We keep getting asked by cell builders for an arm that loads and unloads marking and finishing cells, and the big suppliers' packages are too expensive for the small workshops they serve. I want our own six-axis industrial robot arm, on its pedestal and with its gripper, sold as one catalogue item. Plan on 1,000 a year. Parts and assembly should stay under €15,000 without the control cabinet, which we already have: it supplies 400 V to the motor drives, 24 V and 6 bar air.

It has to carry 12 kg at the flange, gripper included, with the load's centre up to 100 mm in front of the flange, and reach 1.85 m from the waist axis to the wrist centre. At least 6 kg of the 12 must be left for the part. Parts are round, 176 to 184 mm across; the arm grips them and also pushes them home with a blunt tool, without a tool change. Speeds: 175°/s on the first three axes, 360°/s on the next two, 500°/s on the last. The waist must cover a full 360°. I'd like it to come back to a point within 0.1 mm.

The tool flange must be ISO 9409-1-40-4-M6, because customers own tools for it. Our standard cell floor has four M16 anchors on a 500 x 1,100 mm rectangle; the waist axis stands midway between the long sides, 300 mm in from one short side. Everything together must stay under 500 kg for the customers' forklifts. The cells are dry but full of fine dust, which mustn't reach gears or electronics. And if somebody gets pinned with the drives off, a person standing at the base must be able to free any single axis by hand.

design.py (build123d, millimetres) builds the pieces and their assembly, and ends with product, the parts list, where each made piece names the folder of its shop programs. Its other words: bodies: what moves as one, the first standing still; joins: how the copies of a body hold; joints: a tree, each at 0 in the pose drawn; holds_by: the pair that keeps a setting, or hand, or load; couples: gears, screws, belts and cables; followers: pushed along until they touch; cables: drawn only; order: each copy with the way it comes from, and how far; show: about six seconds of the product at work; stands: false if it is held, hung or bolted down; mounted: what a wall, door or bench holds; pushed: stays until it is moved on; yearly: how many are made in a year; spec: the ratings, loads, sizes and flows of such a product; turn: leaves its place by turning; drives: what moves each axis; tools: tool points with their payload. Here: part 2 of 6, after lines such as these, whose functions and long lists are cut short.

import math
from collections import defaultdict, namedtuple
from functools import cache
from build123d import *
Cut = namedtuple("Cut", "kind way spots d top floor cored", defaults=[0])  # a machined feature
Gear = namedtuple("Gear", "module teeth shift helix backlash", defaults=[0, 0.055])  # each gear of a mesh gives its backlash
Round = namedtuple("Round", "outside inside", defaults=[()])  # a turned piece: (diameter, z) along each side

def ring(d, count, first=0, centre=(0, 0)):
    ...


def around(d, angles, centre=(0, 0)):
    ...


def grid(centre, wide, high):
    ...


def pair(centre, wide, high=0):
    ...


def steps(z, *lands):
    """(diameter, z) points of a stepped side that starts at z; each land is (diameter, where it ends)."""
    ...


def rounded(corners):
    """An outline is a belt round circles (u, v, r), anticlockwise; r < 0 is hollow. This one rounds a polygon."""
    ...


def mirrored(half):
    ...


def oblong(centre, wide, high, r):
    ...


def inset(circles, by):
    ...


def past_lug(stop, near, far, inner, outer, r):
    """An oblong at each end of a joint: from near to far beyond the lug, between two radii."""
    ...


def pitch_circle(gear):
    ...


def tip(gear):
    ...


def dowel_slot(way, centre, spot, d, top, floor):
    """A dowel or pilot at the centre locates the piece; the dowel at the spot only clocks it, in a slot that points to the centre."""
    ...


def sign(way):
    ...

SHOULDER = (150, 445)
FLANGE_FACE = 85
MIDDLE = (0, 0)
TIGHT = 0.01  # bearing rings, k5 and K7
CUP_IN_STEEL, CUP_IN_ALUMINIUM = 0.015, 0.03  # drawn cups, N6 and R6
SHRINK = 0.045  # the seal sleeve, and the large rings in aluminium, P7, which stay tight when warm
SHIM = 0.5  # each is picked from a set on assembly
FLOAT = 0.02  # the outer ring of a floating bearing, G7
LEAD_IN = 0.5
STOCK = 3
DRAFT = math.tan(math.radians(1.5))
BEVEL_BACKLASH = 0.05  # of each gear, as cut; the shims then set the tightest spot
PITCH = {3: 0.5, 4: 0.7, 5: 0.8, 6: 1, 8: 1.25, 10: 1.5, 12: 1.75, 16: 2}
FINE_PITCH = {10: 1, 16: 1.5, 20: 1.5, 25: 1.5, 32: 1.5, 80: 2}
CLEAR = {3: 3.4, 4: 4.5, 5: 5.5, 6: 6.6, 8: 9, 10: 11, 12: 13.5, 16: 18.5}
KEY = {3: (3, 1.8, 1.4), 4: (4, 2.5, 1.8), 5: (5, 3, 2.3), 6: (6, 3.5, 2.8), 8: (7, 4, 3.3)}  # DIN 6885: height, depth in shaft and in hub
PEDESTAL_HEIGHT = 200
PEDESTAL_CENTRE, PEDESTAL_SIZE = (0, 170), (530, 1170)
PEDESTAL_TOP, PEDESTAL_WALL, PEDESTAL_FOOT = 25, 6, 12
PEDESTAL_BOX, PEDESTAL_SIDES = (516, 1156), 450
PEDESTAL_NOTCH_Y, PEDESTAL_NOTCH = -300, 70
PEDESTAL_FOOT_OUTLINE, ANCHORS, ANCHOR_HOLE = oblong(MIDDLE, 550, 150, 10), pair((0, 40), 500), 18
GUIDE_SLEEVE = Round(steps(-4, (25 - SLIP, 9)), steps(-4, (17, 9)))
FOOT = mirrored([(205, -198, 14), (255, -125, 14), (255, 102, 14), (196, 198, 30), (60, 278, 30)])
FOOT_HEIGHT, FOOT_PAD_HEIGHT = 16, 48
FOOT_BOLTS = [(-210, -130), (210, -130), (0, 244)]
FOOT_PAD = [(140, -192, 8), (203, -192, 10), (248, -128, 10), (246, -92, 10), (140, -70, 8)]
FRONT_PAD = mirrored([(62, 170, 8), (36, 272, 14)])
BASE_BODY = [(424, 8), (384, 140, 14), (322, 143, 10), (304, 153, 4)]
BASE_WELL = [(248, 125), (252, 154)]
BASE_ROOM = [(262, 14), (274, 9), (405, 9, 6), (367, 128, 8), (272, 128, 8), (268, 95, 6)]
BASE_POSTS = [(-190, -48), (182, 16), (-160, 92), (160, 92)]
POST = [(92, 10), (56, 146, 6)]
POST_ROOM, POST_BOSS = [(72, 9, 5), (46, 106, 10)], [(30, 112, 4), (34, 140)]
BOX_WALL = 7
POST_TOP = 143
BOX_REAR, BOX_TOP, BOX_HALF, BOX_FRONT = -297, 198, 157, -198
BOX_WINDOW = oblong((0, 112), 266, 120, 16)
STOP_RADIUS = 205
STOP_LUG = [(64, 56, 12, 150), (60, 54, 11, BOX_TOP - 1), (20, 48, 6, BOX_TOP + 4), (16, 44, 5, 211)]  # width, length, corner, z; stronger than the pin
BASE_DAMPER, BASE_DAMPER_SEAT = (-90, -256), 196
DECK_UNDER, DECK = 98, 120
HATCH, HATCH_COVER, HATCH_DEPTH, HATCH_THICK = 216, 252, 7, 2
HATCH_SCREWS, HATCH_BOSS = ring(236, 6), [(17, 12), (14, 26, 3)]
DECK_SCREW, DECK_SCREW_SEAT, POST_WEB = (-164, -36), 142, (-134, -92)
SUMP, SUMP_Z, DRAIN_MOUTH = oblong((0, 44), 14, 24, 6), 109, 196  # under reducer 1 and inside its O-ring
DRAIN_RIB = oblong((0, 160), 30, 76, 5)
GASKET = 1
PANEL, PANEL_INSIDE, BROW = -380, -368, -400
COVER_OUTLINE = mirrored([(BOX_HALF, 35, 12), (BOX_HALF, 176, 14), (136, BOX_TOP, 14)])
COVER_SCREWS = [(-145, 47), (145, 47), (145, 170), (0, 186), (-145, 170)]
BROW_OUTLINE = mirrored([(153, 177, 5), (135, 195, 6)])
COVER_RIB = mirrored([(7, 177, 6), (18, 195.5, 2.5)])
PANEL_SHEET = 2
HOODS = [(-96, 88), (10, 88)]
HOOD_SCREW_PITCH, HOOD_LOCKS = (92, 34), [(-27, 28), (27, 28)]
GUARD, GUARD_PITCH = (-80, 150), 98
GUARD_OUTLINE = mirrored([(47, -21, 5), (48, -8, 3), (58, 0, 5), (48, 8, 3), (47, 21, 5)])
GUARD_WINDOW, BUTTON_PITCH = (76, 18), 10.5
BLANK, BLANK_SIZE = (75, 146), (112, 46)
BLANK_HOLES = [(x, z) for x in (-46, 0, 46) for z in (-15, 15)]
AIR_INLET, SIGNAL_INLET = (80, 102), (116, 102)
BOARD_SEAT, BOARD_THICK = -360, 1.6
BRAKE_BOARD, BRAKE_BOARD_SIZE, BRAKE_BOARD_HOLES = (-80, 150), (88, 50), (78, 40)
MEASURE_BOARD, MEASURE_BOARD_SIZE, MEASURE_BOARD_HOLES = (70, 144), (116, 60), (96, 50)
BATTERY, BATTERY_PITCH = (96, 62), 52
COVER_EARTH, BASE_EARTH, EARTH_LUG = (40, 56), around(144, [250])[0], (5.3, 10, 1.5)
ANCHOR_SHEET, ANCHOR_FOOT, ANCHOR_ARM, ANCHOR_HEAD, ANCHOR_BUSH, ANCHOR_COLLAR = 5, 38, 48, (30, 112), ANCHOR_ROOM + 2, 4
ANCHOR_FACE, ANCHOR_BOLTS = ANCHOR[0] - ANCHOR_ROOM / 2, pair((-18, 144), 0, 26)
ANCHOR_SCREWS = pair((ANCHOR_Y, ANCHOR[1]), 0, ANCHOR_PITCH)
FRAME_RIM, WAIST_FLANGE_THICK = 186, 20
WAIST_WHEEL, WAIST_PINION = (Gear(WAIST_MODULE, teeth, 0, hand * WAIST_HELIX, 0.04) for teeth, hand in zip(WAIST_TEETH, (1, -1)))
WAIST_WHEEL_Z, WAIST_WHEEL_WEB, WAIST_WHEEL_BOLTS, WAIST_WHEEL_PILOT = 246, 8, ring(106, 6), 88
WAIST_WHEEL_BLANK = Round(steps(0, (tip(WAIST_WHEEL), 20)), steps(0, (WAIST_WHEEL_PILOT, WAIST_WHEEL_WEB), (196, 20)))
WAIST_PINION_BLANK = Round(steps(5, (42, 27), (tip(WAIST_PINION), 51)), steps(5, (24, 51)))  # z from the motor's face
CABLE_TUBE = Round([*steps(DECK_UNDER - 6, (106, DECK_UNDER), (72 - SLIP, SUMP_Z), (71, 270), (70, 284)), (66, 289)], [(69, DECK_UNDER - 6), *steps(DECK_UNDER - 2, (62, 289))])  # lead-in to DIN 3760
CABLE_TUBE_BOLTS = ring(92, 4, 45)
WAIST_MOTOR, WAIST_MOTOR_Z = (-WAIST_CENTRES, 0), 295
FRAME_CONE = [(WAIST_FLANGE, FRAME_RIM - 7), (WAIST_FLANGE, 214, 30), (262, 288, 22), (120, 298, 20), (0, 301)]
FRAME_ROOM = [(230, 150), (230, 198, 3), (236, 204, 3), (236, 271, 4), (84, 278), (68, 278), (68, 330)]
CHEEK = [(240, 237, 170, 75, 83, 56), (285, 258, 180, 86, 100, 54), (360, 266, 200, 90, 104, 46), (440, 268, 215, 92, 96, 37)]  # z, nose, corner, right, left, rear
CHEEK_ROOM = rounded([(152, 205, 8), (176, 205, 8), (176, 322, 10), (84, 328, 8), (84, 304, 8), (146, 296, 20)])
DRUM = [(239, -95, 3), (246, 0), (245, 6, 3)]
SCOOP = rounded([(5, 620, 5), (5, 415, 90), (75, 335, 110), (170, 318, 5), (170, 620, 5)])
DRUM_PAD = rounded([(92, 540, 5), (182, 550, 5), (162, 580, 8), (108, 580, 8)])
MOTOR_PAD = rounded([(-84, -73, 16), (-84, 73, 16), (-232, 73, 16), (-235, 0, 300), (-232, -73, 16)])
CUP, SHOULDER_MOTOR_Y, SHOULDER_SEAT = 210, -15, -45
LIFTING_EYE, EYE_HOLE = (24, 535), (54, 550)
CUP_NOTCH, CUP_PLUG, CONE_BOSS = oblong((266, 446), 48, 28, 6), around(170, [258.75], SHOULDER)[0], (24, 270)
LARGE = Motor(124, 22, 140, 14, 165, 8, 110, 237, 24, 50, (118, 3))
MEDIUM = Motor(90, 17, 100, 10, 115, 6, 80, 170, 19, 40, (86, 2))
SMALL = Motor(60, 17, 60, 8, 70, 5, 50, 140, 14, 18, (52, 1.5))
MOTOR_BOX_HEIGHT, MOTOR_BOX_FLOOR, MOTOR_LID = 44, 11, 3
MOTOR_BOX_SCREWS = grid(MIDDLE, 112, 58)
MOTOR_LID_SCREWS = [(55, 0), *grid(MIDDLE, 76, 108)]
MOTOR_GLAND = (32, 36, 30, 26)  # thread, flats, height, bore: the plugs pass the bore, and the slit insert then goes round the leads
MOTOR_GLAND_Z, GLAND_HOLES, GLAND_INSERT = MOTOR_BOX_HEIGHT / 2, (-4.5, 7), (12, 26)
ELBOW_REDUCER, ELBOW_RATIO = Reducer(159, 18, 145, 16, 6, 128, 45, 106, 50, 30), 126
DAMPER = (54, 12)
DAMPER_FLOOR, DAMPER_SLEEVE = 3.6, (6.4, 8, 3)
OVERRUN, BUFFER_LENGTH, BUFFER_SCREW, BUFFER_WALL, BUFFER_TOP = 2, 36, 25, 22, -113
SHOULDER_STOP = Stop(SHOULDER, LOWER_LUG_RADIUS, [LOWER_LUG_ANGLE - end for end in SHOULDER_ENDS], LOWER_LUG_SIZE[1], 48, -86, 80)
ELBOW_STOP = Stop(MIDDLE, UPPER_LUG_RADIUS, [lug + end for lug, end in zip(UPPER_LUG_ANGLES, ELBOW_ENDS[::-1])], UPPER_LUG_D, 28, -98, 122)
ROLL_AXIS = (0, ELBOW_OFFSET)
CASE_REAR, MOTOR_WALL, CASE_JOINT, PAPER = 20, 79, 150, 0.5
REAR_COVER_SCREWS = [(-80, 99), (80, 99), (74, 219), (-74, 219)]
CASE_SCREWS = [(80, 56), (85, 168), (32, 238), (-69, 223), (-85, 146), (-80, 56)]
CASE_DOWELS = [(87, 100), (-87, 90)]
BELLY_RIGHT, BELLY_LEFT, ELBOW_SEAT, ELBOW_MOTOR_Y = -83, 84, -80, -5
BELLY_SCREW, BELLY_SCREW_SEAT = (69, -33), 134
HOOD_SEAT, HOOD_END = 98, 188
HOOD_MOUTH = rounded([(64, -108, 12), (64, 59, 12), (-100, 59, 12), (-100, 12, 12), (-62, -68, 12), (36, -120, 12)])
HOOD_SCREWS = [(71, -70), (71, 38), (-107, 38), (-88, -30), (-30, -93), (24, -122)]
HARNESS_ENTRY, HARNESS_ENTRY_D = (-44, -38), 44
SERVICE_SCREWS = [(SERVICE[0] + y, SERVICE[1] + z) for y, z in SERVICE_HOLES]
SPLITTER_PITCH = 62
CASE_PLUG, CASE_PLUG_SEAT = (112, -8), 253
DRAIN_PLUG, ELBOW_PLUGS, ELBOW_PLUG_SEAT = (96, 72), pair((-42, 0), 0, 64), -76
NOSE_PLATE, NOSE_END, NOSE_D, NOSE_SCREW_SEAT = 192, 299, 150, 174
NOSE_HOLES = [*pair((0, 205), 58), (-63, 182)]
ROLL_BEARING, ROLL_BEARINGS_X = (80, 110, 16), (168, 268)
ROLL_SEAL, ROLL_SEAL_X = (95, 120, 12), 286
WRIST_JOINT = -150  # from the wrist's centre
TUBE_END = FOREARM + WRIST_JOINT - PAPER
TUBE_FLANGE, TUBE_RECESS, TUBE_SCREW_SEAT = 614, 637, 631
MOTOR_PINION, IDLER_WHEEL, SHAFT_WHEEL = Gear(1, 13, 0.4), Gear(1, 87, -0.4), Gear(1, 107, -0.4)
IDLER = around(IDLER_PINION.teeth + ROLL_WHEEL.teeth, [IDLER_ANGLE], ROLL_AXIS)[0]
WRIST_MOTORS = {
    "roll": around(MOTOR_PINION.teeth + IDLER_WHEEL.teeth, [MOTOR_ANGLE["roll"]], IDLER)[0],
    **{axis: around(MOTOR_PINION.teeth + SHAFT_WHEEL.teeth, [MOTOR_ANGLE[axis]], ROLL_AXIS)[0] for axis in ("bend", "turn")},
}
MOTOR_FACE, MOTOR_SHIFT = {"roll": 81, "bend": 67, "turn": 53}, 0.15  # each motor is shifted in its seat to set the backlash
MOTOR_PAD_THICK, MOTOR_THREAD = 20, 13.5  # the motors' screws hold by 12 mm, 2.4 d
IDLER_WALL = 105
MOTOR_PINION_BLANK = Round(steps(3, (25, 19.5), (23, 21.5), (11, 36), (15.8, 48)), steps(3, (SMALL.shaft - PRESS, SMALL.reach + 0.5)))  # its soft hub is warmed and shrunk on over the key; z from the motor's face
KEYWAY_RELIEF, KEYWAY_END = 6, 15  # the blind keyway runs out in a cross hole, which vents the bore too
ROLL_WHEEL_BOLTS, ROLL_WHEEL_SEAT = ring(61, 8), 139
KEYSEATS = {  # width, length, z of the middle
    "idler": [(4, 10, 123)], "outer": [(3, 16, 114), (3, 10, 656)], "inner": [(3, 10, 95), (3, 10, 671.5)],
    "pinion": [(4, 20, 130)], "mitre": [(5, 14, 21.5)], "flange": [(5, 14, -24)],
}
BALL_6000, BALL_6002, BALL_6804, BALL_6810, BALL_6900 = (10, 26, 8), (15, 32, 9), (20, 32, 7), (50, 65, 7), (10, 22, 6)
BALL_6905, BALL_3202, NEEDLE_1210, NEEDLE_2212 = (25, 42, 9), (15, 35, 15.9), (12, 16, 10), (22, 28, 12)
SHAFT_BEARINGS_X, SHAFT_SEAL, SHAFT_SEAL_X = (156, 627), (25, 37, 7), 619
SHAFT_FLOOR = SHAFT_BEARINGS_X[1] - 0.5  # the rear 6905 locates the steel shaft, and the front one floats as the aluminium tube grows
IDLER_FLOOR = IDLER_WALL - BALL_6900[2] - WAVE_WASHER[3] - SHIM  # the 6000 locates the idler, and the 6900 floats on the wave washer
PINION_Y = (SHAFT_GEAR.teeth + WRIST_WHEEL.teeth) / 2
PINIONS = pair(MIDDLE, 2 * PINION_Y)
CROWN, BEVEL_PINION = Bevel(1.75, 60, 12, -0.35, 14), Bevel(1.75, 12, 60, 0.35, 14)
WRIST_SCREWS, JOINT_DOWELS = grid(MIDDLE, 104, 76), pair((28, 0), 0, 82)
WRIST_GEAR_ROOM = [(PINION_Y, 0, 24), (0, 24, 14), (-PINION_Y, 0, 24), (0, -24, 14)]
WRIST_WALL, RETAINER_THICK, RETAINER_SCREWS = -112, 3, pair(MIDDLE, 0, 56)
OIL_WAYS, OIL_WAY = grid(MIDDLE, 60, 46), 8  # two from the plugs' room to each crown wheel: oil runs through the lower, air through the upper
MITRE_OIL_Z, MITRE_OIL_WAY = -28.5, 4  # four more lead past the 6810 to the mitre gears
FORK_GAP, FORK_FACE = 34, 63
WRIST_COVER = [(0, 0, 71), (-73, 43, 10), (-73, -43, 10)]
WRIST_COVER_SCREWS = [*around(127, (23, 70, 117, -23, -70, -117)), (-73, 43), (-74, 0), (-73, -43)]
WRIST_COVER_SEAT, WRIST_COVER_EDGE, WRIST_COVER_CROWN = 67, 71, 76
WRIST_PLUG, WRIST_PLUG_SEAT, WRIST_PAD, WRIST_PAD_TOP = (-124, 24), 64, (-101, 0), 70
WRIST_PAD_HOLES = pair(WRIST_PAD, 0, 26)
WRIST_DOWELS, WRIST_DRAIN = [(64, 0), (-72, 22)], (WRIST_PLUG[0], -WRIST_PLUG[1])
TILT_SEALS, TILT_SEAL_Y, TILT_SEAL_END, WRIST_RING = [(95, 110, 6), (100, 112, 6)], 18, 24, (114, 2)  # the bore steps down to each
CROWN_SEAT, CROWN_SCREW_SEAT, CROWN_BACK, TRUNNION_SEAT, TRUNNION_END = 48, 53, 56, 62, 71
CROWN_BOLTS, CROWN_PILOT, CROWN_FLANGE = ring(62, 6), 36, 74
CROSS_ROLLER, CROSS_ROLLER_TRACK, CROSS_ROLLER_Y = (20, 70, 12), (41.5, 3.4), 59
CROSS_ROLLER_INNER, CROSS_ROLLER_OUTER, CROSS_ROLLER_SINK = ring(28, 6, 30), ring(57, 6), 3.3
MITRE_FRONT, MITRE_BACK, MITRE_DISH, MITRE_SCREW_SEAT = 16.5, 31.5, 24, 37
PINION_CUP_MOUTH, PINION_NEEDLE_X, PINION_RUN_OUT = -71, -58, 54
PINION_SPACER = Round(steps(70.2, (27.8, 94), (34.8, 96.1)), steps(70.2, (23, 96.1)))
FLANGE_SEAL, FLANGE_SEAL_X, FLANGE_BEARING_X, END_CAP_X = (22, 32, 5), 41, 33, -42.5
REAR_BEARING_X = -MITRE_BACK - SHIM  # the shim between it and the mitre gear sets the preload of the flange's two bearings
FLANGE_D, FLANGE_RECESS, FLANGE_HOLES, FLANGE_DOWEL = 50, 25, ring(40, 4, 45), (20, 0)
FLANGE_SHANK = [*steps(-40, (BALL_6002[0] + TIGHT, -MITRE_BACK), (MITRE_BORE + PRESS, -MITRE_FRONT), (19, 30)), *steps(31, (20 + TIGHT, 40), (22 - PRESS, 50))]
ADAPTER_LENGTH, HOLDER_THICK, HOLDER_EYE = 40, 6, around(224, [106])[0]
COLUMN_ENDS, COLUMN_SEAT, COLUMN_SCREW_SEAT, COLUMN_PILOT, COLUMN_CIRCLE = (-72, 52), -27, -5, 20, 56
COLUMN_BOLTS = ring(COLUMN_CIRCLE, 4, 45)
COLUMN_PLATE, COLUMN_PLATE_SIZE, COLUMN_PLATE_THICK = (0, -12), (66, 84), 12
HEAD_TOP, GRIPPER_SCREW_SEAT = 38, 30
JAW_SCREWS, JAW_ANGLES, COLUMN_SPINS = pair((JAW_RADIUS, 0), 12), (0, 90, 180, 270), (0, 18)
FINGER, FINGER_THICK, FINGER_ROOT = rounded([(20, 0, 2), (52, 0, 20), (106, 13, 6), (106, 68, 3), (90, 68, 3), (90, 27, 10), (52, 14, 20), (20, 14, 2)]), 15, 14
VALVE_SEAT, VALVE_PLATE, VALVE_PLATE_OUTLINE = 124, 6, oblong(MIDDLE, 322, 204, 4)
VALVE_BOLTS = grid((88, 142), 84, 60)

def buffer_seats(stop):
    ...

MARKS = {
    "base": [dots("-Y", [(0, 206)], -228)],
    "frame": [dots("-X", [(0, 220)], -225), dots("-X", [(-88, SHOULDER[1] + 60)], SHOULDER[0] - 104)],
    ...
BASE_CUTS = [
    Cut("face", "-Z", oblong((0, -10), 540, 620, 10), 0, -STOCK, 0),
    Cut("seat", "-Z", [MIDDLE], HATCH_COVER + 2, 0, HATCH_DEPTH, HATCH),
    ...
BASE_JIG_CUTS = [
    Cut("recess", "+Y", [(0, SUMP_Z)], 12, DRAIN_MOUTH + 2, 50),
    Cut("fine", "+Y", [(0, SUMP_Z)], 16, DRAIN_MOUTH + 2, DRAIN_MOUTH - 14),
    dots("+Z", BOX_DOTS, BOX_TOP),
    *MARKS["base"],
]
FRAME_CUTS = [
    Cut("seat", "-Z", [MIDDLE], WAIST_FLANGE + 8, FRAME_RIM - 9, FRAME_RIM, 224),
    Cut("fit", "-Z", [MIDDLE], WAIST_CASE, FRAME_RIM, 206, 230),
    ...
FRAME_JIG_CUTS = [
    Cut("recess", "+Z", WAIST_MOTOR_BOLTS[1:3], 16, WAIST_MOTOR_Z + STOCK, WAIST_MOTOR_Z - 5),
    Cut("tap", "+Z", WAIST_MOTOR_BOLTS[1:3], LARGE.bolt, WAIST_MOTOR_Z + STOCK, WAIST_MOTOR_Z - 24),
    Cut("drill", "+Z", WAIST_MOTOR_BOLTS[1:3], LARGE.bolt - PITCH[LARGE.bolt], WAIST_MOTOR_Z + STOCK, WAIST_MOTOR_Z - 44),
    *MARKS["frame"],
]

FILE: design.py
ARM_HOUSING_CUTS = [
    Cut("face", "+X", oblong((0, 80), 230, 380, 10), 0, CASE_JOINT + 6, CASE_JOINT - PAPER),
    Cut("seat", "+X", [ROLL_AXIS], tip(SHAFT_WHEEL) + 4, IDLER_WALL + 1, MOTOR_FACE["bend"] + MOTOR_PAD_THICK, 90),
    Cut("fit", "+X", [IDLER], BALL_6900[1] + FLOAT, IDLER_WALL, IDLER_FLOOR),
    Cut("seat", "+X", [HARNESS_ENTRY], HARNESS_ENTRY_D, CASE_JOINT, 126),
    Cut("pocket", "+X", oblong((BELLY_SCREW[0] + 10, BELLY_SCREW[1]), 44, 24, 12), 0, CASE_JOINT - 4, BELLY_SCREW_SEAT),
    Cut("fine", "+X", [BELLY_SCREW], 10, BELLY_SCREW_SEAT, BELLY_SCREW_SEAT - 10),
    Cut("ream", "+X", CASE_DOWELS, 6, CASE_JOINT - PAPER, CASE_JOINT - 10),
    Cut("tap", "+X", CASE_SCREWS, 8, CASE_JOINT - PAPER, CASE_JOINT - 20),
    Cut("tap", "+X", SERVICE_SCREWS, 6, CASE_JOINT - PAPER, CASE_JOINT - 13),
    Cut("tap", "+X", pair(HARNESS_ENTRY, 0, SPLITTER_PITCH), 5, CASE_JOINT - PAPER, CASE_JOINT - 11),
    Cut("seat", "+Z", [CASE_PLUG], 20, CASE_PLUG_SEAT + 2, CASE_PLUG_SEAT),
    Cut("fine", "+Z", [CASE_PLUG], 10, CASE_PLUG_SEAT, CASE_PLUG_SEAT - 10),
    Cut("pocket", "-X", oblong((0, 175), 220, 172, 10), 0, CASE_REAR - 6, CASE_REAR + GASKET),
    *[cut for axis, spot in WRIST_MOTORS.items() for cut in (
        Cut("pocket", "-X", oblong(spot, 61, 61, 6), 0, MOTOR_FACE[axis] - STOCK, MOTOR_FACE[axis]),
        Cut("seat", "-X", [spot], 28, MOTOR_FACE[axis], max(MOTOR_FACE[axis] + MOTOR_PAD_THICK, MOTOR_WALL) + 1),
        Cut("fit", "-X", [spot], SMALL.spigot + 2 * MOTOR_SHIFT, MOTOR_FACE[axis], MOTOR_FACE[axis] + 3, 28))],
    Cut("tap", "-X", REAR_COVER_SCREWS, 5, CASE_REAR + GASKET, CASE_REAR + 11),
    Cut("seat", "-X", ELBOW_PLUGS, 20, ELBOW_PLUG_SEAT - 9, ELBOW_PLUG_SEAT),
    Cut("fine", "-X", ELBOW_PLUGS, 10, ELBOW_PLUG_SEAT, ELBOW_PLUG_SEAT + 19),
    Cut("seat", "-Y", [MIDDLE], 164, -97, ELBOW_SEAT, 118),
    Cut("fit", "-Y", [MIDDLE], ELBOW_REDUCER.body, ELBOW_SEAT, ELBOW_SEAT + 9, 118),
    Cut("seat", "-Y", [DRAIN_PLUG], 38, ELBOW_STOP.seat - 2, ELBOW_STOP.seat),
    *buffer_seats(ELBOW_STOP),
    Cut("fine", "-Y", [DRAIN_PLUG], 10, ELBOW_STOP.seat, ELBOW_STOP.seat + 12),
    Cut("tap", "-Y", ring(ELBOW_REDUCER.circle, ELBOW_REDUCER.bolts), 6, ELBOW_SEAT, ELBOW_SEAT + 14),
    Cut("pocket", "+Y", inset(HOOD_MOUTH, -17), 0, HOOD_SEAT + STOCK, HOOD_SEAT - GASKET),
    Cut("seat", "+Y", VALVE_BOLTS, 32, VALVE_SEAT + 2, VALVE_SEAT),
    Cut("pocket", "+Y", oblong(MIDDLE, 104, 104, 12), 0, ELBOW_MOTOR_Y + STOCK, ELBOW_MOTOR_Y),
    Cut("fit", "+Y", [MIDDLE], MEDIUM.spigot, ELBOW_MOTOR_Y, -25, 74),
    Cut("tap", "+Y", ring(MEDIUM.circle, 4, 45), MEDIUM.bolt, ELBOW_MOTOR_Y, ELBOW_MOTOR_Y - 12),
    Cut("tap", "+Y", HOOD_SCREWS, 5, HOOD_SEAT - GASKET, HOOD_SEAT - 11),
    Cut("tap", "+Y", VALVE_BOLTS, 8, VALVE_SEAT, VALVE_SEAT - 17),
]
ARM_HOUSING_JIG_CUTS = [
    *[Cut("tap", "-X", ring(SMALL.circle, 4, 45, spot), SMALL.bolt, MOTOR_FACE[axis], MOTOR_FACE[axis] + MOTOR_THREAD) for axis, spot in WRIST_MOTORS.items()],
    *MARKS["arm housing"],
]
ROLL_SEATS = [
    Cut("fit", "-X", [ROLL_AXIS], ROLL_BEARING[1] - SHRINK, CASE_JOINT, ROLL_BEARINGS_X[0] + ROLL_BEARING[2], 102),
    Cut("fit", "+X", [ROLL_AXIS], ROLL_BEARING[1] - SHRINK, ROLL_SEAL_X, ROLL_BEARINGS_X[1], 102),
]
TUBE_HOUSING_CUTS = [
    Cut("face", "-X", oblong((0, 142), 220, 250, 10), 0, CASE_JOINT - STOCK, CASE_JOINT),
    Cut("fit", "-X", [IDLER], BALL_6000[1] - TIGHT, CASE_JOINT, 168),
    Cut("sink", "-X", [IDLER], 18, 168, 169),
    Cut("ream", "-X", CASE_DOWELS[1:], 6, CASE_JOINT, CASE_JOINT + 11),
    dowel_slot("-X", *CASE_DOWELS[::-1], 6, CASE_JOINT, CASE_JOINT + 11),
    Cut("drill", "-X", CASE_SCREWS, CLEAR[8], CASE_JOINT, NOSE_SCREW_SEAT + 1),
    Cut("seat", "+X", [ROLL_AXIS], NOSE_D + 8, NOSE_END + STOCK, NOSE_END, 100),
    Cut("fit", "+X", [ROLL_AXIS], ROLL_SEAL[1], NOSE_END, ROLL_SEAL_X, 100),
    Cut("tap", "+X", NOSE_HOLES, 6, NOSE_PLATE, NOSE_PLATE - 7),
    Cut("sink", "+X", CASE_SCREWS, 22, NOSE_PLATE + 16, NOSE_SCREW_SEAT),
    Cut("sink", "+X", [around(22, [a], spot)[0] for spot, a in zip(CASE_SCREWS, (-30, 0, 70, 140, 180, 210))], 28, NOSE_PLATE + 1, NOSE_SCREW_SEAT),
]
TUBE_CUTS = [
    Cut("face", "+X", oblong(MIDDLE, 160, 130, 10), 0, TUBE_END + 6, TUBE_END),
    Cut("seat", "+X", [MIDDLE], 60, TUBE_END, TUBE_RECESS, 30),
    Cut("fit", "+X", [MIDDLE], BALL_6905[1] + FLOAT, TUBE_RECESS, SHAFT_FLOOR, 30),
    Cut("fit", "+X", [MIDDLE], SHAFT_SEAL[1], SHAFT_FLOOR, SHAFT_SEAL_X, 30),
    Cut("drill", "+X", WRIST_SCREWS, CLEAR[8], TUBE_END, TUBE_SCREW_SEAT - 2),
    Cut("ream", "+X", JOINT_DOWELS, 8, TUBE_END, TUBE_END - 10),
    *[Cut("pocket", way, oblong((TUBE_SCREW_SEAT - 16, y), 32, 26, 5), 0, z * 1.4, z * 0.78) for y, z in WRIST_SCREWS for way in ["+Z" if z > 0 else "-Z"]],
    Cut("tap", "-X", ROLL_WHEEL_BOLTS, 6, CASE_JOINT, CASE_JOINT + 16),
]
WRIST_FORK_CUTS = [
    Cut("face", "-X", oblong(MIDDLE, 160, 130, 10), 0, WRIST_JOINT - 5, WRIST_JOINT),
    Cut("pocket", "-X", WRIST_GEAR_ROOM, 0, WRIST_JOINT, WRIST_WALL),
    Cut("fit", "-X", PINIONS, BALL_3202[1] - TIGHT, WRIST_WALL, -PINION_SPACER.outside[1][1]),
    Cut("seat", "-X", PINIONS, NEEDLE_2212[1] + 2, -PINION_SPACER.outside[1][1], PINION_CUP_MOUTH),
    Cut("fit", "-X", PINIONS, NEEDLE_2212[1] - CUP_IN_ALUMINIUM, PINION_CUP_MOUTH, PINION_NEEDLE_X),
    Cut("seat", "-X", PINIONS, 26.8, PINION_NEEDLE_X, -50),
    Cut("tap", "-X", WRIST_SCREWS, 8, WRIST_JOINT, WRIST_JOINT + 18),
    Cut("ream", "-X", JOINT_DOWELS[:1], 8, WRIST_JOINT, WRIST_JOINT + 10),
    dowel_slot("-X", *JOINT_DOWELS, 8, WRIST_JOINT, WRIST_JOINT + 10),
    Cut("tap", "-X", RETAINER_SCREWS, 5, WRIST_WALL, WRIST_WALL + 11),
    Cut("pocket", "+Y", inset(WRIST_COVER, -1), 0, FORK_FACE + 7, FORK_FACE),
    Cut("seat", "+Y", [MIDDLE], WRIST_RING[0], FORK_FACE, TILT_SEAL_END + LEAD_IN, 104),
    Cut("fit", "+Y", [MIDDLE], TILT_SEALS[1][1], TILT_SEAL_END + LEAD_IN, LEAD_IN - TILT_SEAL_Y, 94),
    Cut("fit", "+Y", [MIDDLE], TILT_SEALS[0][1], LEAD_IN - TILT_SEAL_Y, -TILT_SEAL_END, 100),
    Cut("seat", "+Y", [MIDDLE], TILT_SEALS[0][1] - 2, -TILT_SEAL_END, -32, 100),
    Cut("seat", "+Y", [MIDDLE], CROWN_FLANGE + 4, -CROSS_ROLLER_Y, -CROSS_ROLLER_Y - 2, 62),
    Cut("seat", "+Y", [MIDDLE], WRIST_RING[0] + 2.5 * WRIST_RING[1], FORK_FACE, FORK_FACE - 0.8 * WRIST_RING[1], 110),
    Cut("fit", "+Y", [MIDDLE], CROSS_ROLLER[1], -CROSS_ROLLER_Y - 2, -TRUNNION_END),
    Cut("seat", "+Y", [MIDDLE], 48, -TRUNNION_END, -TRUNNION_END - 1),
    Cut("seat", "+Y", [WRIST_PLUG], 20, WRIST_PLUG_SEAT + 4, WRIST_PLUG_SEAT),
    Cut("pocket", "+Y", oblong(WRIST_PAD, 24, 54, 10), 0, WRIST_PAD_TOP + 2, WRIST_PAD_TOP),
    Cut("ream", "+Y", WRIST_DOWELS, 4, FORK_FACE, FORK_FACE - 6),
    Cut("fine", "+Y", [WRIST_PLUG], 10, WRIST_PLUG_SEAT, 40),
    Cut("tap", "+Y", WRIST_COVER_SCREWS, 5, FORK_FACE, FORK_FACE - 12),
    Cut("tap", "+Y", WRIST_PAD_HOLES, 5, WRIST_PAD_TOP, WRIST_PAD_TOP - 8),
    Cut("seat", "-Y", [WRIST_DRAIN], 20, -WRIST_PLUG_SEAT - 4, -WRIST_PLUG_SEAT),
    Cut("fine", "-Y", [WRIST_DRAIN], 10, -WRIST_PLUG_SEAT, -40),
]
WRIST_FORK_JIG_CUTS = [
    Cut("drill", "-X", OIL_WAYS, OIL_WAY, WRIST_WALL, -45),
    Cut("tap", "+Y", CROSS_ROLLER_OUTER, 3, -TRUNNION_END, -TRUNNION_END - 6.2),
    *MARKS["wrist fork"],
]
WRIST_COVER_CUTS = [
    Cut("seat", "-Y", [MIDDLE], 190, FORK_FACE - 2, FORK_FACE),
    Cut("fit", "-Y", [MIDDLE], BALL_6905[1] - TIGHT, FORK_FACE, TRUNNION_END),
    Cut("seat", "-Y", [MIDDLE], 34, TRUNNION_END, TRUNNION_END + 1),
    Cut("ream", "-Y", WRIST_DOWELS[:1], 4, FORK_FACE, FORK_FACE + 4.5),
    dowel_slot("-Y", *WRIST_DOWELS, 4, FORK_FACE, FORK_FACE + 4.5),
    Cut("drill", "-Y", WRIST_COVER_SCREWS, CLEAR[5], FORK_FACE, WRIST_COVER_EDGE + 4),
    *[Cut("pocket", "+Y", [(x, z, 7), (1.2 * x, 1.2 * z, 10)], 0, WRIST_COVER_CROWN - 2, WRIST_COVER_SEAT) for x, z in WRIST_COVER_SCREWS],
]
TILT_HOUSING_CUTS = [
    Cut("seat", "+X", [MIDDLE], 28, 50, 20),
    Cut("fit", "+X", [MIDDLE], BALL_6804[1] - TIGHT, 50, FLANGE_BEARING_X, 28),
    Cut("seat", "-X", [MIDDLE], 28, -50, -20),
    Cut("fit", "-X", [MIDDLE], BALL_6002[1] - TIGHT, -50, REAR_BEARING_X, 28),
    Cut("tap", "+Z", CROWN_BOLTS, 5, CROWN_SEAT - SHIM, CROWN_SEAT - 10),
]
TILT_HOUSING_JIG_CUTS = [
    *[Cut("drill", way, [(0, MITRE_OIL_Z)], MITRE_OIL_WAY, sign(way) * CROWN_FLANGE / 2, sign(way) * 30) for way in ("+X", "+Y", "-X", "-Y")],
    *MARKS["tilt housing"],
]
MOTOR_BOX_CUTS = [
    Cut("face", "-Z", oblong(MIDDLE, 140, 140, 10), 0, -2, 0),
    Cut("face", "+Z", oblong(MIDDLE, 140, 140, 10), 0, MOTOR_BOX_HEIGHT + 2, MOTOR_BOX_HEIGHT),
    Cut("seat", "+Z", MOTOR_BOX_SCREWS, 13, MOTOR_BOX_HEIGHT, MOTOR_BOX_FLOOR),
    Cut("drill", "+Z", MOTOR_BOX_SCREWS, CLEAR[5], MOTOR_BOX_FLOOR, -0.5),
    Cut("tap", "+Z", MOTOR_LID_SCREWS, 4, MOTOR_BOX_HEIGHT, MOTOR_BOX_HEIGHT - 10),
    Cut("pocket", "-X", oblong((0, MOTOR_GLAND_Z), 58, 70, 10), 0, -LARGE.flats / 2 - 2, 1 - LARGE.flats / 2),
    Cut("fine", "-X", [(0, MOTOR_GLAND_Z)], MOTOR_GLAND[0], 1 - LARGE.flats / 2, 21 - LARGE.flats / 2),
]
PANEL_HOLES = [s for hood in HOODS for s in grid(hood, *HOOD_SCREW_PITCH)] + pair(GUARD, GUARD_PITCH) + [(BLANK[0] + x, BLANK[1] + z) for x, z in BLANK_HOLES]
BOARD_BOSSES = grid(BRAKE_BOARD, *BRAKE_BOARD_HOLES) + grid(MEASURE_BOARD, *MEASURE_BOARD_HOLES) + pair(BATTERY, BATTERY_PITCH)
CONNECTOR_COVER_CUTS = [
    Cut("face", "+Y", oblong((0, 116), 340, 190, 10), 0, BOX_REAR + 2, BOX_REAR - GASKET),
    Cut("sink", "+Y", BOARD_BOSSES, 12, BOARD_SEAT + 2, BOARD_SEAT),
    Cut("sink", "+Y", [COVER_EARTH, *ANCHOR_BOLTS], 20, BOARD_SEAT + 2, BOARD_SEAT),
    Cut("tap", "+Y", BOARD_BOSSES, 3, BOARD_SEAT, BOARD_SEAT - 8),
    Cut("tap", "+Y", [COVER_EARTH], 5, BOARD_SEAT, BOARD_SEAT - 8),
    Cut("tap", "+Y", ANCHOR_BOLTS, 6, BOARD_SEAT, BOARD_SEAT - 13),
    Cut("pocket", "-Y", oblong((0, 97), 340, 156, 10), 0, PANEL - 2, PANEL),
    *[Cut("pocket", "-Y", oblong(hood, 74, 34, 5), 0, PANEL, PANEL_INSIDE + 1) for hood in HOODS],
    Cut("pocket", "-Y", oblong(GUARD, *GUARD_WINDOW, 5), 0, PANEL, PANEL_INSIDE + 1),
    Cut("seat", "-Y", COVER_SCREWS[3:4], 24, BROW, PANEL - 2),
    Cut("sink", "-Y", COVER_SCREWS, 13, BROW, PANEL + 4),
    Cut("drill", "-Y", COVER_SCREWS, CLEAR[6], PANEL + 4, PANEL + 45),
    Cut("drill", "+Y", COVER_SCREWS, CLEAR[6], BOX_REAR, PANEL + 43),
    Cut("tap", "-Y", PANEL_HOLES, 4, PANEL, PANEL + 8.2),
    Cut("fine", "-Y", [AIR_INLET], 16, PANEL, PANEL_INSIDE + 3),
    Cut("fine", "-Y", [SIGNAL_INLET], 20, PANEL, PANEL_INSIDE + 3),
]
TOOL_FLANGE_CUTS = [
    Cut("tap", "+Z", FLANGE_HOLES, 6, FLANGE_FACE, FLANGE_FACE - 14),
    Cut("ream", "+Z", [FLANGE_DOWEL], 6, FLANGE_FACE, FLANGE_FACE - 7),
    Cut("tap", "-Z", [MIDDLE], 6, FLANGE_SHANK[0][1], FLANGE_SHANK[0][1] + 10),
]
CABLE_TUBE_CUTS = [Cut("drill", "-Z", CABLE_TUBE_BOLTS, CLEAR[5], DECK_UNDER - 6, DECK_UNDER + 1)]
WAIST_WHEEL_CUTS = [Cut("drill", "+Z", WAIST_WHEEL_BOLTS, CLEAR[6], WAIST_WHEEL_WEB, -0.5)]
ROLL_WHEEL_CUTS = [Cut("seat", "-Z", ROLL_WHEEL_BOLTS, 11, 132, ROLL_WHEEL_SEAT), Cut("drill", "-Z", ROLL_WHEEL_BOLTS, CLEAR[6], ROLL_WHEEL_SEAT, CASE_JOINT + 1)]
CROWN_CUTS = [Cut("sink", "+Z", CROWN_BOLTS, 10, CROWN_BACK - PINION_Y, CROWN_SCREW_SEAT - PINION_Y), Cut("drill", "+Z", CROWN_BOLTS, CLEAR[5], CROWN_SCREW_SEAT - PINION_Y, CROWN_SEAT - PINION_Y - 0.5)]
MITRE_SHAFT_CUTS = [
    Cut("sink", "-Z", CROSS_ROLLER_INNER, 6, MITRE_BACK + SHIM, MITRE_SCREW_SEAT),
    Cut("drill", "+Z", CROSS_ROLLER_INNER, CLEAR[3], CROSS_ROLLER_Y, MITRE_SCREW_SEAT - 0.5),
    Cut("tap", "+Z", CROWN_BOLTS, 5, CROWN_SEAT - SHIM, 39),
]
MOTOR_PINION_CUTS = [Cut("drill", "+X", [(0, KEYWAY_END)], KEYWAY_RELIEF, MOTOR_PINION_BLANK.outside[0][0] / 2, 5)]
ADAPTER_CUTS = [Cut("drill", "-Z", FLANGE_HOLES, CLEAR[6], 0, ADAPTER_LENGTH + 0.5), Cut("ream", "-Z", [FLANGE_DOWEL], 6, 0, 8)]
COLUMN_CUTS = [
    Cut("pocket", "-Y", oblong(COLUMN_PLATE, COLUMN_PLATE_SIZE[0] + 20, COLUMN_PLATE_SIZE[1] + 1, 10), 0, -37, COLUMN_SEAT),
    Cut("fit", "-Y", [MIDDLE], FLANGE_RECESS, COLUMN_SEAT, COLUMN_SEAT + 5),
    Cut("drill", "-Y", FLANGE_HOLES, CLEAR[6], COLUMN_SEAT, COLUMN_SCREW_SEAT + 1),
    Cut("sink", "+Y", FLANGE_HOLES, 11, 37, COLUMN_SCREW_SEAT),
    *[Cut("tap", way, ring(COLUMN_CIRCLE, 4, 45 + spin), 6, end, end - math.copysign(14, end)) for way, end, spin in zip(("-Z", "+Z"), COLUMN_ENDS, COLUMN_SPINS)],
]
COLUMN_PLATE_CUTS = [Cut("ream", "+Z", [MIDDLE], FLANGE_RECESS, COLUMN_PLATE_THICK, -1), Cut("drill", "+Z", FLANGE_HOLES, CLEAR[6], COLUMN_PLATE_THICK, -1)]
SETTING_HEAD_CUTS = [Cut("drill", "+Z", COLUMN_BOLTS, CLEAR[6], HEAD_TOP, -0.5)]
FINGER_CUTS = [Cut("drill", "-Y", [(x, FINGER_THICK / 2) for x, _ in JAW_SCREWS], CLEAR[5], 0, FINGER_ROOT + 1)]
STOP_PIN_CUTS = [Cut("drill", "+X", [MIDDLE], 10.2, 18, -19)]
ANCHOR_CUTS = [Cut("tap", "+X", ANCHOR_SCREWS, 5, ANCHOR_FACE, ANCHOR_FACE - ANCHOR_SHEET - 2)]


# ---- Features that many pieces share
def point(way, spot, height):
    u, v = spot
    return Vector({"X": (height, u, v), "Y": (u, height, v), "Z": (u, v, height)}[way[-1]])


def heading(way):
    return point(way, MIDDLE, sign(way))


def on(way, spot, height, spin=0):
    """The place whose z points along the way."""
    return Location(Plane(point(way, spot, height), point(way, (1, 0), 0), heading(way))) * Rot(0, 0, spin)


def belt(circles):
    """For each circle of an outline: where the belt meets it, the middle of its arc, and where it leaves."""
    normals = [math.atan2(b[1] - a[1], b[0] - a[0]) - math.acos((a[2] - b[2]) / math.dist(a[:2], b[:2])) for a, b in zip(circles, circles[1:] + circles)]
    arcs = []
    for (u, v, r), start, end in zip(circles, normals[-1:] + normals, normals):
        sweep = (end - start) % math.tau if r > 0 else -((start - end) % math.tau)
        arcs.append([(u + r * math.cos(start + sweep * k), v + r * math.sin(start + sweep * k)) for k in (0, 0.5, 1)])
    return arcs


def outline(axis, circles, height):
    arcs = [[point(axis, spot, height) for spot in arc] for arc in belt(circles)]
    return Face(Wire([edge for arc, after in zip(arcs, arcs[1:] + arcs) for edge in (Edge.make_three_point_arc(*arc), Edge.make_line(arc[2], after[0]))]))


def plate(axis, circles, start, end, mode=Mode.ADD):
    extrude(outline(axis, circles, start), abs(end - start), dir=point(axis, MIDDLE, end - start).normalized(), mode=mode)


def lofted(axis, sections, edges=(0, 0), smooth=False, mode=Mode.ADD):
    """A body through (outline, height) sections; edges: the radii round its first and last face."""
    body = Solid.make_loft([outline(axis, circles, height).outer_wire() for circles, height in sections], not smooth)
    for (_, height), r in zip((sections[0], sections[-1]), edges):
        if r:
            body = body.fillet(r, [e for e in body.edges() if all(abs((e @ t).dot(heading(axis)) - height) < 1e-4 for t in (0, 1))])
    add(body, mode=mode)


def drafted(axis, circles, heights, parting, edges=(0, 0), draft=DRAFT, mode=Mode.ADD):
    """One outline, full size at the parting and drawn in from there."""
    lofted(axis, [(inset(circles, abs(h - parting) * draft), h) for h in heights], edges, mode=mode)


def spun(axis, spots, points, mode=Mode.ADD, closed=False):
    """A revolved body at each spot; points: (diameter, height) or (diameter, height, corner radius)."""
    if not closed:
        points = [(0, points[0][1])] * bool(points[0][0]) + list(points) + [(0, points[-1][1])] * bool(points[-1][0])
    section = Face(Wire.make_polygon([(p[0] / 2, 0, p[1]) for p in points]))
    for d, height, r in (p for p in points if len(p) > 2):
        section = section.fillet_2d(r, [section.vertices().sort_by_distance((d / 2, 0, height))[0]])
    body = Solid.revolve(section, 360, Axis.Z)
    add([on("+" + axis[-1], spot, 0) * body for spot in spots], mode=mode)


def blend(casting, r):
    """Rounds the seam where the last feature meets the rest of the casting."""
    fillet(casting.edges(Select.NEW), r)


def rods(axis, spots, d, start, end, mode=Mode.ADD):
    add([Solid.make_cylinder(d / 2, abs(end - start), Plane(on("+" + axis[-1], spot, min(start, end)))) for spot in spots], mode=mode)


def holes(axis, spots, d, start, end):
    rods(axis, spots, d, start, end, Mode.SUBTRACT)


def hexagon(flats, start, end, mode=Mode.ADD):
    extrude(Face(Wire.make_polygon([(*spot, start) for spot in ring(flats / math.cos(math.pi / 6), 6)])), end - start, dir=(0, 0, 1), mode=mode)


def machine(cuts):
    """Takes the machined features away: faces, pockets, slots, seats, fits with their lead-in, and drilled, reamed and tapped holes."""
    for kind, way, spots, d, top, floor, _ in cuts:
        out = sign(way)
        if kind in ("face", "pocket", "slot"):
            plate(way, spots, floor, top + out, Mode.SUBTRACT)
        elif kind == "fit":
            spun(way, spots, [(d, floor), (d, top - out * LEAD_IN), (d + 4 * LEAD_IN, top + out * LEAD_IN)], Mode.SUBTRACT)
        elif kind in ("tap", "fine"):
            pitch = (PITCH if kind == "tap" else FINE_PITCH)[d]
            spun(way, spots, steps(floor - out * 2 * pitch, (d - pitch, floor), (d, top + out)), Mode.SUBTRACT)
        elif kind == "recess":
            spun(way, spots, [(0, floor - out * 0.3 * d), (d, floor), (d, top + out)], Mode.SUBTRACT)
        else:
            holes(way, spots, d, floor, top + out)

def broken(side, out, sharp=(), ends=(True, True)):
    """A turned side with a lead-in on each square corner that stands out; out: 1 outside, -1 in a bore."""
    padded = [(side[0][0] - out * 4 * ends[0], side[0][1]), *side, (side[-1][0] - out * 4 * ends[1], side[-1][1])]
    points = []
    for before, (d, z), after in zip(padded, side, padded[2:]):
        lead = [(d - out * 2 * LEAD_IN, z)]
        if d not in sharp and before[1] == z and after[0] == d and out * (d - before[0]) > 3 * LEAD_IN:
            points += lead + [(d, z + LEAD_IN)]
        elif d not in sharp and after[1] == z and before[0] == d and out * (d - after[0]) > 3 * LEAD_IN:
            points += [(d, z - LEAD_IN)] + lead
        else:
            points.append((d, z))
    return points


def chamfered(piece, gear=None):
    outside, inside = piece
    open_ends = inside and (inside[0][1] == outside[0][1], inside[-1][1] == outside[-1][1])
    return Round(broken(outside, 1, [tip(gear)] if gear else []), inside and broken(inside, -1, ends=open_ends))


def turned(piece, gear=None):
    outside, inside = chamfered(piece, gear)
    spun("Z", [MIDDLE], [(d - 5.2 * gear.module if gear and d == tip(gear) else d, z) for d, z in outside])
    if gear:
        spur_teeth(gear, *toothed(piece, gear))
    if inside:
        spun("Z", [MIDDLE], inside, Mode.SUBTRACT)


def toothed(piece, gear):
    return [z for d, z in piece.outside if d == tip(gear)]


def flank(gear, count=6, top=1.1):
    """One side of a tooth gap that lies along +x, from the root to the tip: the involute of a 20 degree hob."""
    module, teeth, shift, helix, backlash = gear
    hob, pitch = math.tan(math.radians(20)), pitch_circle(gear) / 2
    pressure = math.atan(hob / math.cos(math.radians(helix)))
    base, root, top = pitch * math.cos(pressure), pitch + module * (shift - 1.25), pitch + module * (shift + top)
    half = (math.pi / 2 - 2 * shift * hob + backlash / module) / teeth - (math.tan(pressure) - pressure)
    points = []
    for k in range(count):
        r = root + (top - root) * k / (count - 1)
        roll = math.acos(min(base / r, 1))
        points.append((r * math.cos(half + math.tan(roll) - roll), r * math.sin(half + math.tan(roll) - roll)))
    return points


def tooth_gap(side):
    other = [Vector(p.X, -p.Y, p.Z) for p in side]
    above = (side[-1] + other[-1]) * 0.7 - (side[0] + other[0]) * 0.2
    return Wire([Edge.make_spline(side), Edge.make_line(side[-1], above), Edge.make_line(above, other[-1]), Edge.make_spline(other[::-1]), Edge.make_line(other[0], side[0])])


def spur_teeth(gear, start, end):
    """The toothed rim, with the middle of a tooth on +x."""
    side, pitch = flank(gear, count=3 if gear.teeth > 60 else 6, top=1), 360 / gear.teeth
    flanks = [[Vector(x, way * y, start).rotate(Axis.Z, (k + 0.5) * pitch) for x, y in side[::way]] for k in range(gear.teeth) for way in (-1, 1)]
    curves = [Edge.make_three_point_arc(*points) if len(points) == 3 else Edge.make_spline(points) for points in flanks]
    lands = [Edge.make_line(a[-1], b[0]) for a, b in zip(flanks, flanks[1:] + flanks)]
    section = Face(Wire([edge for both in zip(curves, lands) for edge in both]))
    if gear.helix:
        twist = math.degrees(2 * (end - start) * math.tan(math.radians(gear.helix)) / pitch_circle(gear))
        add(Solid.extrude_linear_with_rotation(section.rotate(Axis.Z, -twist / 2), (0, 0, start), (0, 0, end - start), twist))
    else:
        extrude(section, end - start, dir=(0, 0, 1))


def cone(gear):
    """A bevel gear's pitch angle and the length of its pitch cone. The apex is its origin."""
    angle = math.atan2(gear.teeth, gear.mate)
    return angle, gear.module * gear.teeth / 2 / math.sin(angle)


def on_cone(gear, modules, toe=False):
    """(diameter, z) at the heel or toe of the teeth, so many modules above their shifted pitch line."""
    (angle, length), high = cone(gear), gear.module * (modules + gear.shift)
    scale = 1 - toe * gear.face / length
    return 2 * scale * (length * math.sin(angle) + high * math.cos(angle)), scale * (length * math.cos(angle) - high * math.sin(angle))


def bevel_flank(gear, count=6):
    angle, length = cone(gear)
    side = flank(Gear(gear.module, gear.teeth / math.cos(angle), gear.shift, backlash=BEVEL_BACKLASH), count)
    return [Vector(x * math.cos(angle), y, length / math.cos(angle) - x * math.sin(angle)) for x, y in side]


def bevel_teeth(gear):
    gap = Solid.make_loft([tooth_gap([p * scale for p in bevel_flank(gear)]) for scale in (0.97 - gear.face / cone(gear)[1], 1.05 if gear is BEVEL_PINION else 1.02)], True)
    if gear is BEVEL_PINION:
        gap = gap.split(Plane.XY.offset(PINION_RUN_OUT), Keep.BOTTOM)
    add([Rot(0, 0, (k + 0.5) * 360 / gear.teeth) * gap for k in range(gear.teeth)], mode=Mode.SUBTRACT)


def keyway(piece, width, end=None):
    d, start, end = min(piece.inside)[0], piece.outside[0][1] - 2, end or piece.outside[-1][1] + 2
    add(Solid.make_box(d / 2 + KEY[width][2], width, end - start, Plane((0, -width / 2, start))), mode=Mode.SUBTRACT)


def radius_at(piece, z):
    return next(round(a[0]) / 2 for a, b in zip(piece.outside, piece.outside[1:]) if a[1] <= z < b[1])


def keyseats(piece, name):
    return [Cut("pocket", "+X", oblong((0, z), w, long, w / 2), 0, radius_at(piece, z), radius_at(piece, z) - KEY[w][1]) for w, long, z in KEYSEATS[name]]


def folded(path, thick, axis, start, end):
    """A bent strip: path is its centre line across the axis; the inside radius is one thickness."""
    sides = []
    for out in (thick / 2, -thick / 2):
        turns = [math.atan2(b[1] - a[1], b[0] - a[0]) for a, b in zip(path, path[1:])]
        side = []
        for (u, v), a, b in zip(path, turns[:1] + turns, turns + turns[-1:]):
            k = out / (1 + math.cos(b - a))
            r = 0 if a == b else 1.5 * thick - out * math.copysign(1, math.sin(b - a))
            side.append((point(axis, (u - k * (math.sin(a) + math.sin(b)), v + k * (math.cos(a) + math.cos(b))), start), r))
        sides += side[::1 if out > 0 else -1]
    section = Face(Wire.make_polygon([p for p, _ in sides]))
    for p, r in (corner for corner in sides if corner[1]):
        section = section.fillet_2d(r, [section.vertices().sort_by_distance(p)[0]])
    extrude(section, end - start, dir=heading(axis))


def tray(size, depth, thick):
    """A sheet with four edges folded up, and its corners welded shut and ground round."""
    outside = oblong(MIDDLE, *size, 3 * thick)
    inside = inset(outside, thick)
    lofted("Z", [(outside, 0), (outside, depth)], (2 * thick, 0))
    lofted("Z", [(inside, thick), (inside, depth + 1)], (thick, 0), mode=Mode.SUBTRACT)


# ---- Pedestal
PEDESTAL_BOLTS = [(x - PEDESTAL_CENTRE[0], y - PEDESTAL_CENTRE[1]) for x, y in FOOT_BOLTS]
PEDESTAL_OUTLINE = oblong(MIDDLE, *PEDESTAL_SIZE, 20)
PEDESTAL_NOTCHES = pair((0, PEDESTAL_NOTCH_Y - PEDESTAL_CENTRE[1]), PEDESTAL_SIZE[0])
PEDESTAL_TOP_CUTS = [Cut("ream", "+Z", PEDESTAL_BOLTS[:2], 25, PEDESTAL_TOP, PEDESTAL_TOP - 4), Cut("tap", "+Z", PEDESTAL_BOLTS, 16, PEDESTAL_TOP, -4)]


def make_pedestal_top():
    with BuildPart() as top:
        plate("Z", PEDESTAL_OUTLINE, 0, PEDESTAL_TOP)
        holes("Z", PEDESTAL_NOTCHES, PEDESTAL_NOTCH, 0, PEDESTAL_TOP)
        machine(PEDESTAL_TOP_CUTS)
        spun("Z", PEDESTAL_BOLTS[:2], [(0, PEDESTAL_TOP - 11.4), (24.7, PEDESTAL_TOP - 4)], Mode.SUBTRACT)
    return top.part


def pedestal_wall(length):
    with BuildPart() as wall:
        with BuildSketch():
            Rectangle(length, PEDESTAL_HEIGHT - PEDESTAL_TOP - PEDESTAL_FOOT)
        extrude(amount=PEDESTAL_WALL)
    return wall.part


def make_pedestal_side():
    return pedestal_wall(PEDESTAL_BOX[1] - 2 * PEDESTAL_WALL)


def make_pedestal_end():
    return pedestal_wall(PEDESTAL_BOX[0])


def flat_piece(circles, thick, spots, d, window=None):
    with BuildPart() as sheet:
        plate("Z", circles, 0, thick)
        holes("Z", spots, d, 0, thick)
        if window:
            plate("Z", window, 0, thick, Mode.SUBTRACT)
    return sheet.part


def make_pedestal_foot():
    return flat_piece(PEDESTAL_FOOT_OUTLINE, PEDESTAL_FOOT, ANCHORS, ANCHOR_HOLE)


def make_guide_sleeve():
    with BuildPart() as sleeve:
        turned(GUIDE_SLEEVE)
    return sleeve.part


# ---- Base
def box_section(top, by=0, bottom=-STOCK):
    return inset(mirrored([(BOX_HALF + 4, bottom, 1 + by), (BOX_HALF, top - 22, 14), (136, top, 14)]), by)


@cache
def base_skin():
    with BuildPart() as skin:
        drafted("Z", FOOT, (-STOCK, FOOT_HEIGHT), 0, (0, 3))
        spun("Z", [MIDDLE], BASE_BODY)
        blend(skin, 5)
        spun("Z", BASE_POSTS[1:], POST)
        lofted("Z", [([(*spot, d / 2) for spot in (BASE_POSTS[0], POST_WEB)], z) for d, z, *_ in POST], (0, POST[1][2]))
        blend(skin, 5)
        for pad in (rounded(FOOT_PAD), rounded([(-x, y, r) for x, y, r in FOOT_PAD[::-1]]), FRONT_PAD):
            drafted("Z", pad, (9, FOOT_PAD_HEIGHT + 2), 9, (0, 3))
        lofted("Y", [(box_section(BOX_TOP), BOX_REAR - STOCK), (box_section(BOX_TOP), BOX_FRONT), (box_section(150), -165), (box_section(136), -108)])
        spun("Z", [MIDDLE], BASE_WELL, Mode.SUBTRACT)
        blend(skin, 3)
        lofted("Z", [(oblong((0, -STOP_RADIUS), *size), z) for *size, z in STOP_LUG], (0, 2))
    return skin.part


@cache
def base_core():
    with BuildPart() as core:
        spun("Z", [MIDDLE], BASE_ROOM)
        spun("Z", BASE_POSTS, POST_ROOM)
        spun("Z", BASE_POSTS, POST_BOSS, Mode.SUBTRACT)
        spun("Z", [DECK_SCREW], [(20, DECK_SCREW_SEAT - 20, 3), (22, DECK_SCREW_SEAT)], Mode.SUBTRACT)
        spun("Z", HATCH_SCREWS, HATCH_BOSS, Mode.SUBTRACT)
        drafted("Z", DRAIN_RIB, (SUMP_Z - 14, POST_TOP), POST_TOP, (3, 0), mode=Mode.SUBTRACT)
        spun("Z", [MIDDLE], [(HATCH - 4, -33), (HATCH, -STOCK), (HATCH, 20)])
        spun("Z", [MIDDLE], [(66, 90), (66, 125), (62, 150)])
        lofted("Y", [(box_section(top, BOX_WALL, 3), y) for top, y in ((BOX_TOP - 1, BOX_REAR + 20), (BOX_TOP - 1, BOX_FRONT - 8), (136, -166), (100, -132))])
        spun("Z", [BASE_DAMPER], [(24, BASE_DAMPER_SEAT - 22, 4), (30, BOX_TOP)], Mode.SUBTRACT)
        plate("Y", BOX_WINDOW, BOX_REAR - 30, BOX_REAR + 24)
    return core.part


def cast_piece(skin, cuts, core=None):
    with BuildPart() as piece:
        add(skin)
        if core:
            add(core, mode=Mode.SUBTRACT)
        machine(cuts)
    return piece.part


def make_base():
    return cast_piece(base_skin(), BASE_CUTS + BASE_JIG_CUTS, base_core())


def make_base_cover():
    with BuildPart() as cover:
        rods("Z", [MIDDLE], HATCH_COVER, 0, HATCH_THICK)
        holes("Z", HATCH_SCREWS, CLEAR[5], 0, HATCH_THICK)
    return cover.part


def make_base_gasket():
    with BuildPart() as gasket:
        rods("Z", [MIDDLE], HATCH_COVER, 0, GASKET)
        holes("Z", [MIDDLE], HATCH, 0, GASKET)
        holes("Z", HATCH_SCREWS, CLEAR[5], 0, GASKET)
    return gasket.part


@cache
def connector_cover_skin():
    rim = BOX_REAR + 1
    with BuildPart() as skin:
        drafted("Y", COVER_OUTLINE, (rim, PANEL - 2), rim, (0, 4))
        lofted("Y", [(BROW_OUTLINE, PANEL + 4), (inset(BROW_OUTLINE, 2.5), BROW)], (0, 1.5))
        drafted("Y", inset(COVER_OUTLINE, 6), (rim, PANEL_INSIDE), rim, (0, 3), mode=Mode.SUBTRACT)
        spun("Y", [spot for spot in COVER_SCREWS if spot[0]], [(20, PANEL + 3), (15, rim)])
        drafted("Y", COVER_RIB, (PANEL + 3, rim), PANEL + 3)
        spun("Y", BOARD_BOSSES, [(9, PANEL + 3), (7.5, BOARD_SEAT + 2)])
        spun("Y", [COVER_EARTH], [(14, PANEL + 3), (12, BOARD_SEAT + 2)])
        spun("Y", ANCHOR_BOLTS, [(19, PANEL + 3), (17, BOARD_SEAT + 2)])
    return skin.part


def make_connector_cover():
    return cast_piece(connector_cover_skin(), CONNECTOR_COVER_CUTS)


def make_connector_gasket():
    return flat_piece(COVER_OUTLINE, GASKET, COVER_SCREWS, CLEAR[6], BOX_WINDOW)


def make_guard_plate():
    return flat_piece(GUARD_OUTLINE, PANEL_SHEET, pair(MIDDLE, GUARD_PITCH), CLEAR[4])


def make_guard_gasket():
    return flat_piece(GUARD_OUTLINE, GASKET, pair(MIDDLE, GUARD_PITCH), CLEAR[4], oblong(MIDDLE, *GUARD_WINDOW, 5))


def make_blanking_plate():
    return flat_piece(oblong(MIDDLE, *BLANK_SIZE, 4), PANEL_SHEET, BLANK_HOLES, CLEAR[4])


def make_brake_board():
    return flat_piece(oblong(MIDDLE, *BRAKE_BOARD_SIZE, 2), BOARD_THICK, grid(MIDDLE, *BRAKE_BOARD_HOLES), 3.2)


def make_measurement_board():
    return flat_piece(oblong(MIDDLE, *MEASURE_BOARD_SIZE, 2), BOARD_THICK, grid(MIDDLE, *MEASURE_BOARD_HOLES), 3.2)


def make_damper():
    with BuildPart() as damper:
        drafted("Z", oblong(MIDDLE, DAMPER[0], DAMPER[0], 8), (0, DAMPER[1]), 0, (0, 3), 0.15)
        spun("Z", [MIDDLE], steps(0, (DAMPER_SLEEVE[1] + 0.2, DAMPER_FLOOR), (15, DAMPER[1])), Mode.SUBTRACT)
    return damper.part


def buttresses(stop):
    """The cast bed of each buffer, and the wall behind it."""
    end, outer = BUFFER_LENGTH + BUFFER_WALL, stop.radius + stop.wide / 2 + 4
    for bed in past_lug(stop, 4, end, stop.root, outer, 7):
        drafted("Y", bed, (stop.seat - STOCK, 0, 3), 0)
    for wall in past_lug(stop, BUFFER_LENGTH - 5, end, stop.radius - stop.wide / 2 - 4, outer, 7):
        drafted("Y", wall, (BUFFER_TOP, stop.seat - STOCK), 0, (2, 0))


def buffer_block(stop):
    high = stop.seat - BUFFER_TOP
    with BuildPart() as buffer:
        drafted("Z", oblong((BUFFER_LENGTH / 2 - BUFFER_SCREW, 0), BUFFER_LENGTH, stop.wide, 5), (0, high), 0, (0, 2))
        spun("Z", [MIDDLE], steps(0, (DAMPER_SLEEVE[1] + 0.2, DAMPER_FLOOR), (13, high)), Mode.SUBTRACT)
    return buffer.part


def make_shoulder_buffer():
    return buffer_block(SHOULDER_STOP)


def make_elbow_buffer():
    return buffer_block(ELBOW_STOP)


def lathe_piece(piece, gear=None, key=0, cuts=()):
    with BuildPart() as part:
        turned(piece, gear)
        if key:
            keyway(piece, key)
        machine(cuts)
    return part.part


def make_cable_tube():
    return lathe_piece(CABLE_TUBE, cuts=CABLE_TUBE_CUTS)


def make_waist_wheel():
    return lathe_piece(WAIST_WHEEL_BLANK, WAIST_WHEEL, cuts=WAIST_WHEEL_CUTS)


def make_waist_pinion():
    return lathe_piece(WAIST_PINION_BLANK, WAIST_PINION, key=8)


# ---- Frame
@cache
def frame_skin():
    with BuildPart() as cheek:
        lofted("Z", [(rounded([(nose - 2, -40, 25), (nose, 0, 300), (nose - 2, 50, 25), (corner, left, 40), (100, left - 12, 50), (rear, left - 48, 14), (rear - 4, 0, 200), (rear, -right, 14), (corner, -right, 40)]), z) for z, nose, corner, right, left, rear in CHEEK], smooth=True)
        drafted("Y", oblong((SHOULDER[0], CHEEK[0][0] + 151), 400, 300, 10), (-150, 0, 150), 0, mode=Mode.INTERSECT)
        blend(cheek, 8)
        plate("X", SCOOP, 0, 300, Mode.SUBTRACT)
        blend(cheek, 6)
    with BuildPart() as motor_pad:
        lofted("Z", [([(-166, 0, 56), (-90, 0, 70)], 212), ([(-164, 0, 68), (-90, 0, 78)], 236), ([(-164, 0, 70), (-90, 0, 80)], 272)])
        lofted("Z", [(inset(MOTOR_PAD, 12), 256), (MOTOR_PAD, 272), (MOTOR_PAD, WAIST_MOTOR_Z + 6)])
        drafted("Y", oblong((WAIST_MOTOR[0] - 5, WAIST_MOTOR_Z - 38), 160, 86, 5), (-90, 0, 90), 0, mode=Mode.INTERSECT)
    with BuildPart() as skin:
        spun("Z", [MIDDLE], FRAME_CONE)
        drafted("Y", oblong((0, FRAME_RIM + 94), 400, 200, 10), (-150, 0, 150), 0, mode=Mode.INTERSECT)
        add(cheek.part)
        blend(skin, 12)
        add(motor_pad.part)
        spun("Y", [SHOULDER], DRUM)
        drafted("Y", DRUM_PAD, (-90, 0, 4), 0, (3, 0))
        drafted("Y", [(*LIFTING_EYE, 25), (62, 470, 20), (110, 545, 18)], (-22, 0, 3), 0, (3, 0))
        spun("Y", [LIFTING_EYE], [(23, -23), (20, 0), (21, 4)], Mode.SUBTRACT)
        spun("Y", [CONE_BOSS], [(44, 0), (36, 136, 12)])
        buttresses(SHOULDER_STOP)
        spun("Y", [SHOULDER], [(CUP - 1, 0), (CUP + 8, 150)], Mode.SUBTRACT)
    return skin.part


@cache
def frame_core():
    cup = [(104, SHOULDER_MOTOR_Y + STOCK), (CUP - 2, SHOULDER_MOTOR_Y + STOCK, 4), (CUP - 1, 0), (CUP - 30, 25)]
    with BuildPart() as core:
        spun("Z", [MIDDLE], FRAME_ROOM)
        spun("Z", [WAIST_MOTOR], [(96, 226, 5), (112, 238, 5), (112, 270, 3), (104, 274), (104, 330)])
        spun("Y", [SHOULDER], [(214, -125), (220, -95), (220, SHOULDER_SEAT - STOCK, 3), (174, SHOULDER_SEAT - STOCK), (174, -39, 3), (104, -39), *cup])
        drafted("Y", oblong((STOP_RADIUS, 262), 31, 114, 8), (-35, 0, 35), 0, (6, 6))
        drafted("Y", CHEEK_ROOM, (-64, 0, 70), 0, (5, 5))
    return core.part


def make_frame():
    return cast_piece(frame_skin(), FRAME_JIG_CUTS + FRAME_CUTS, frame_core())
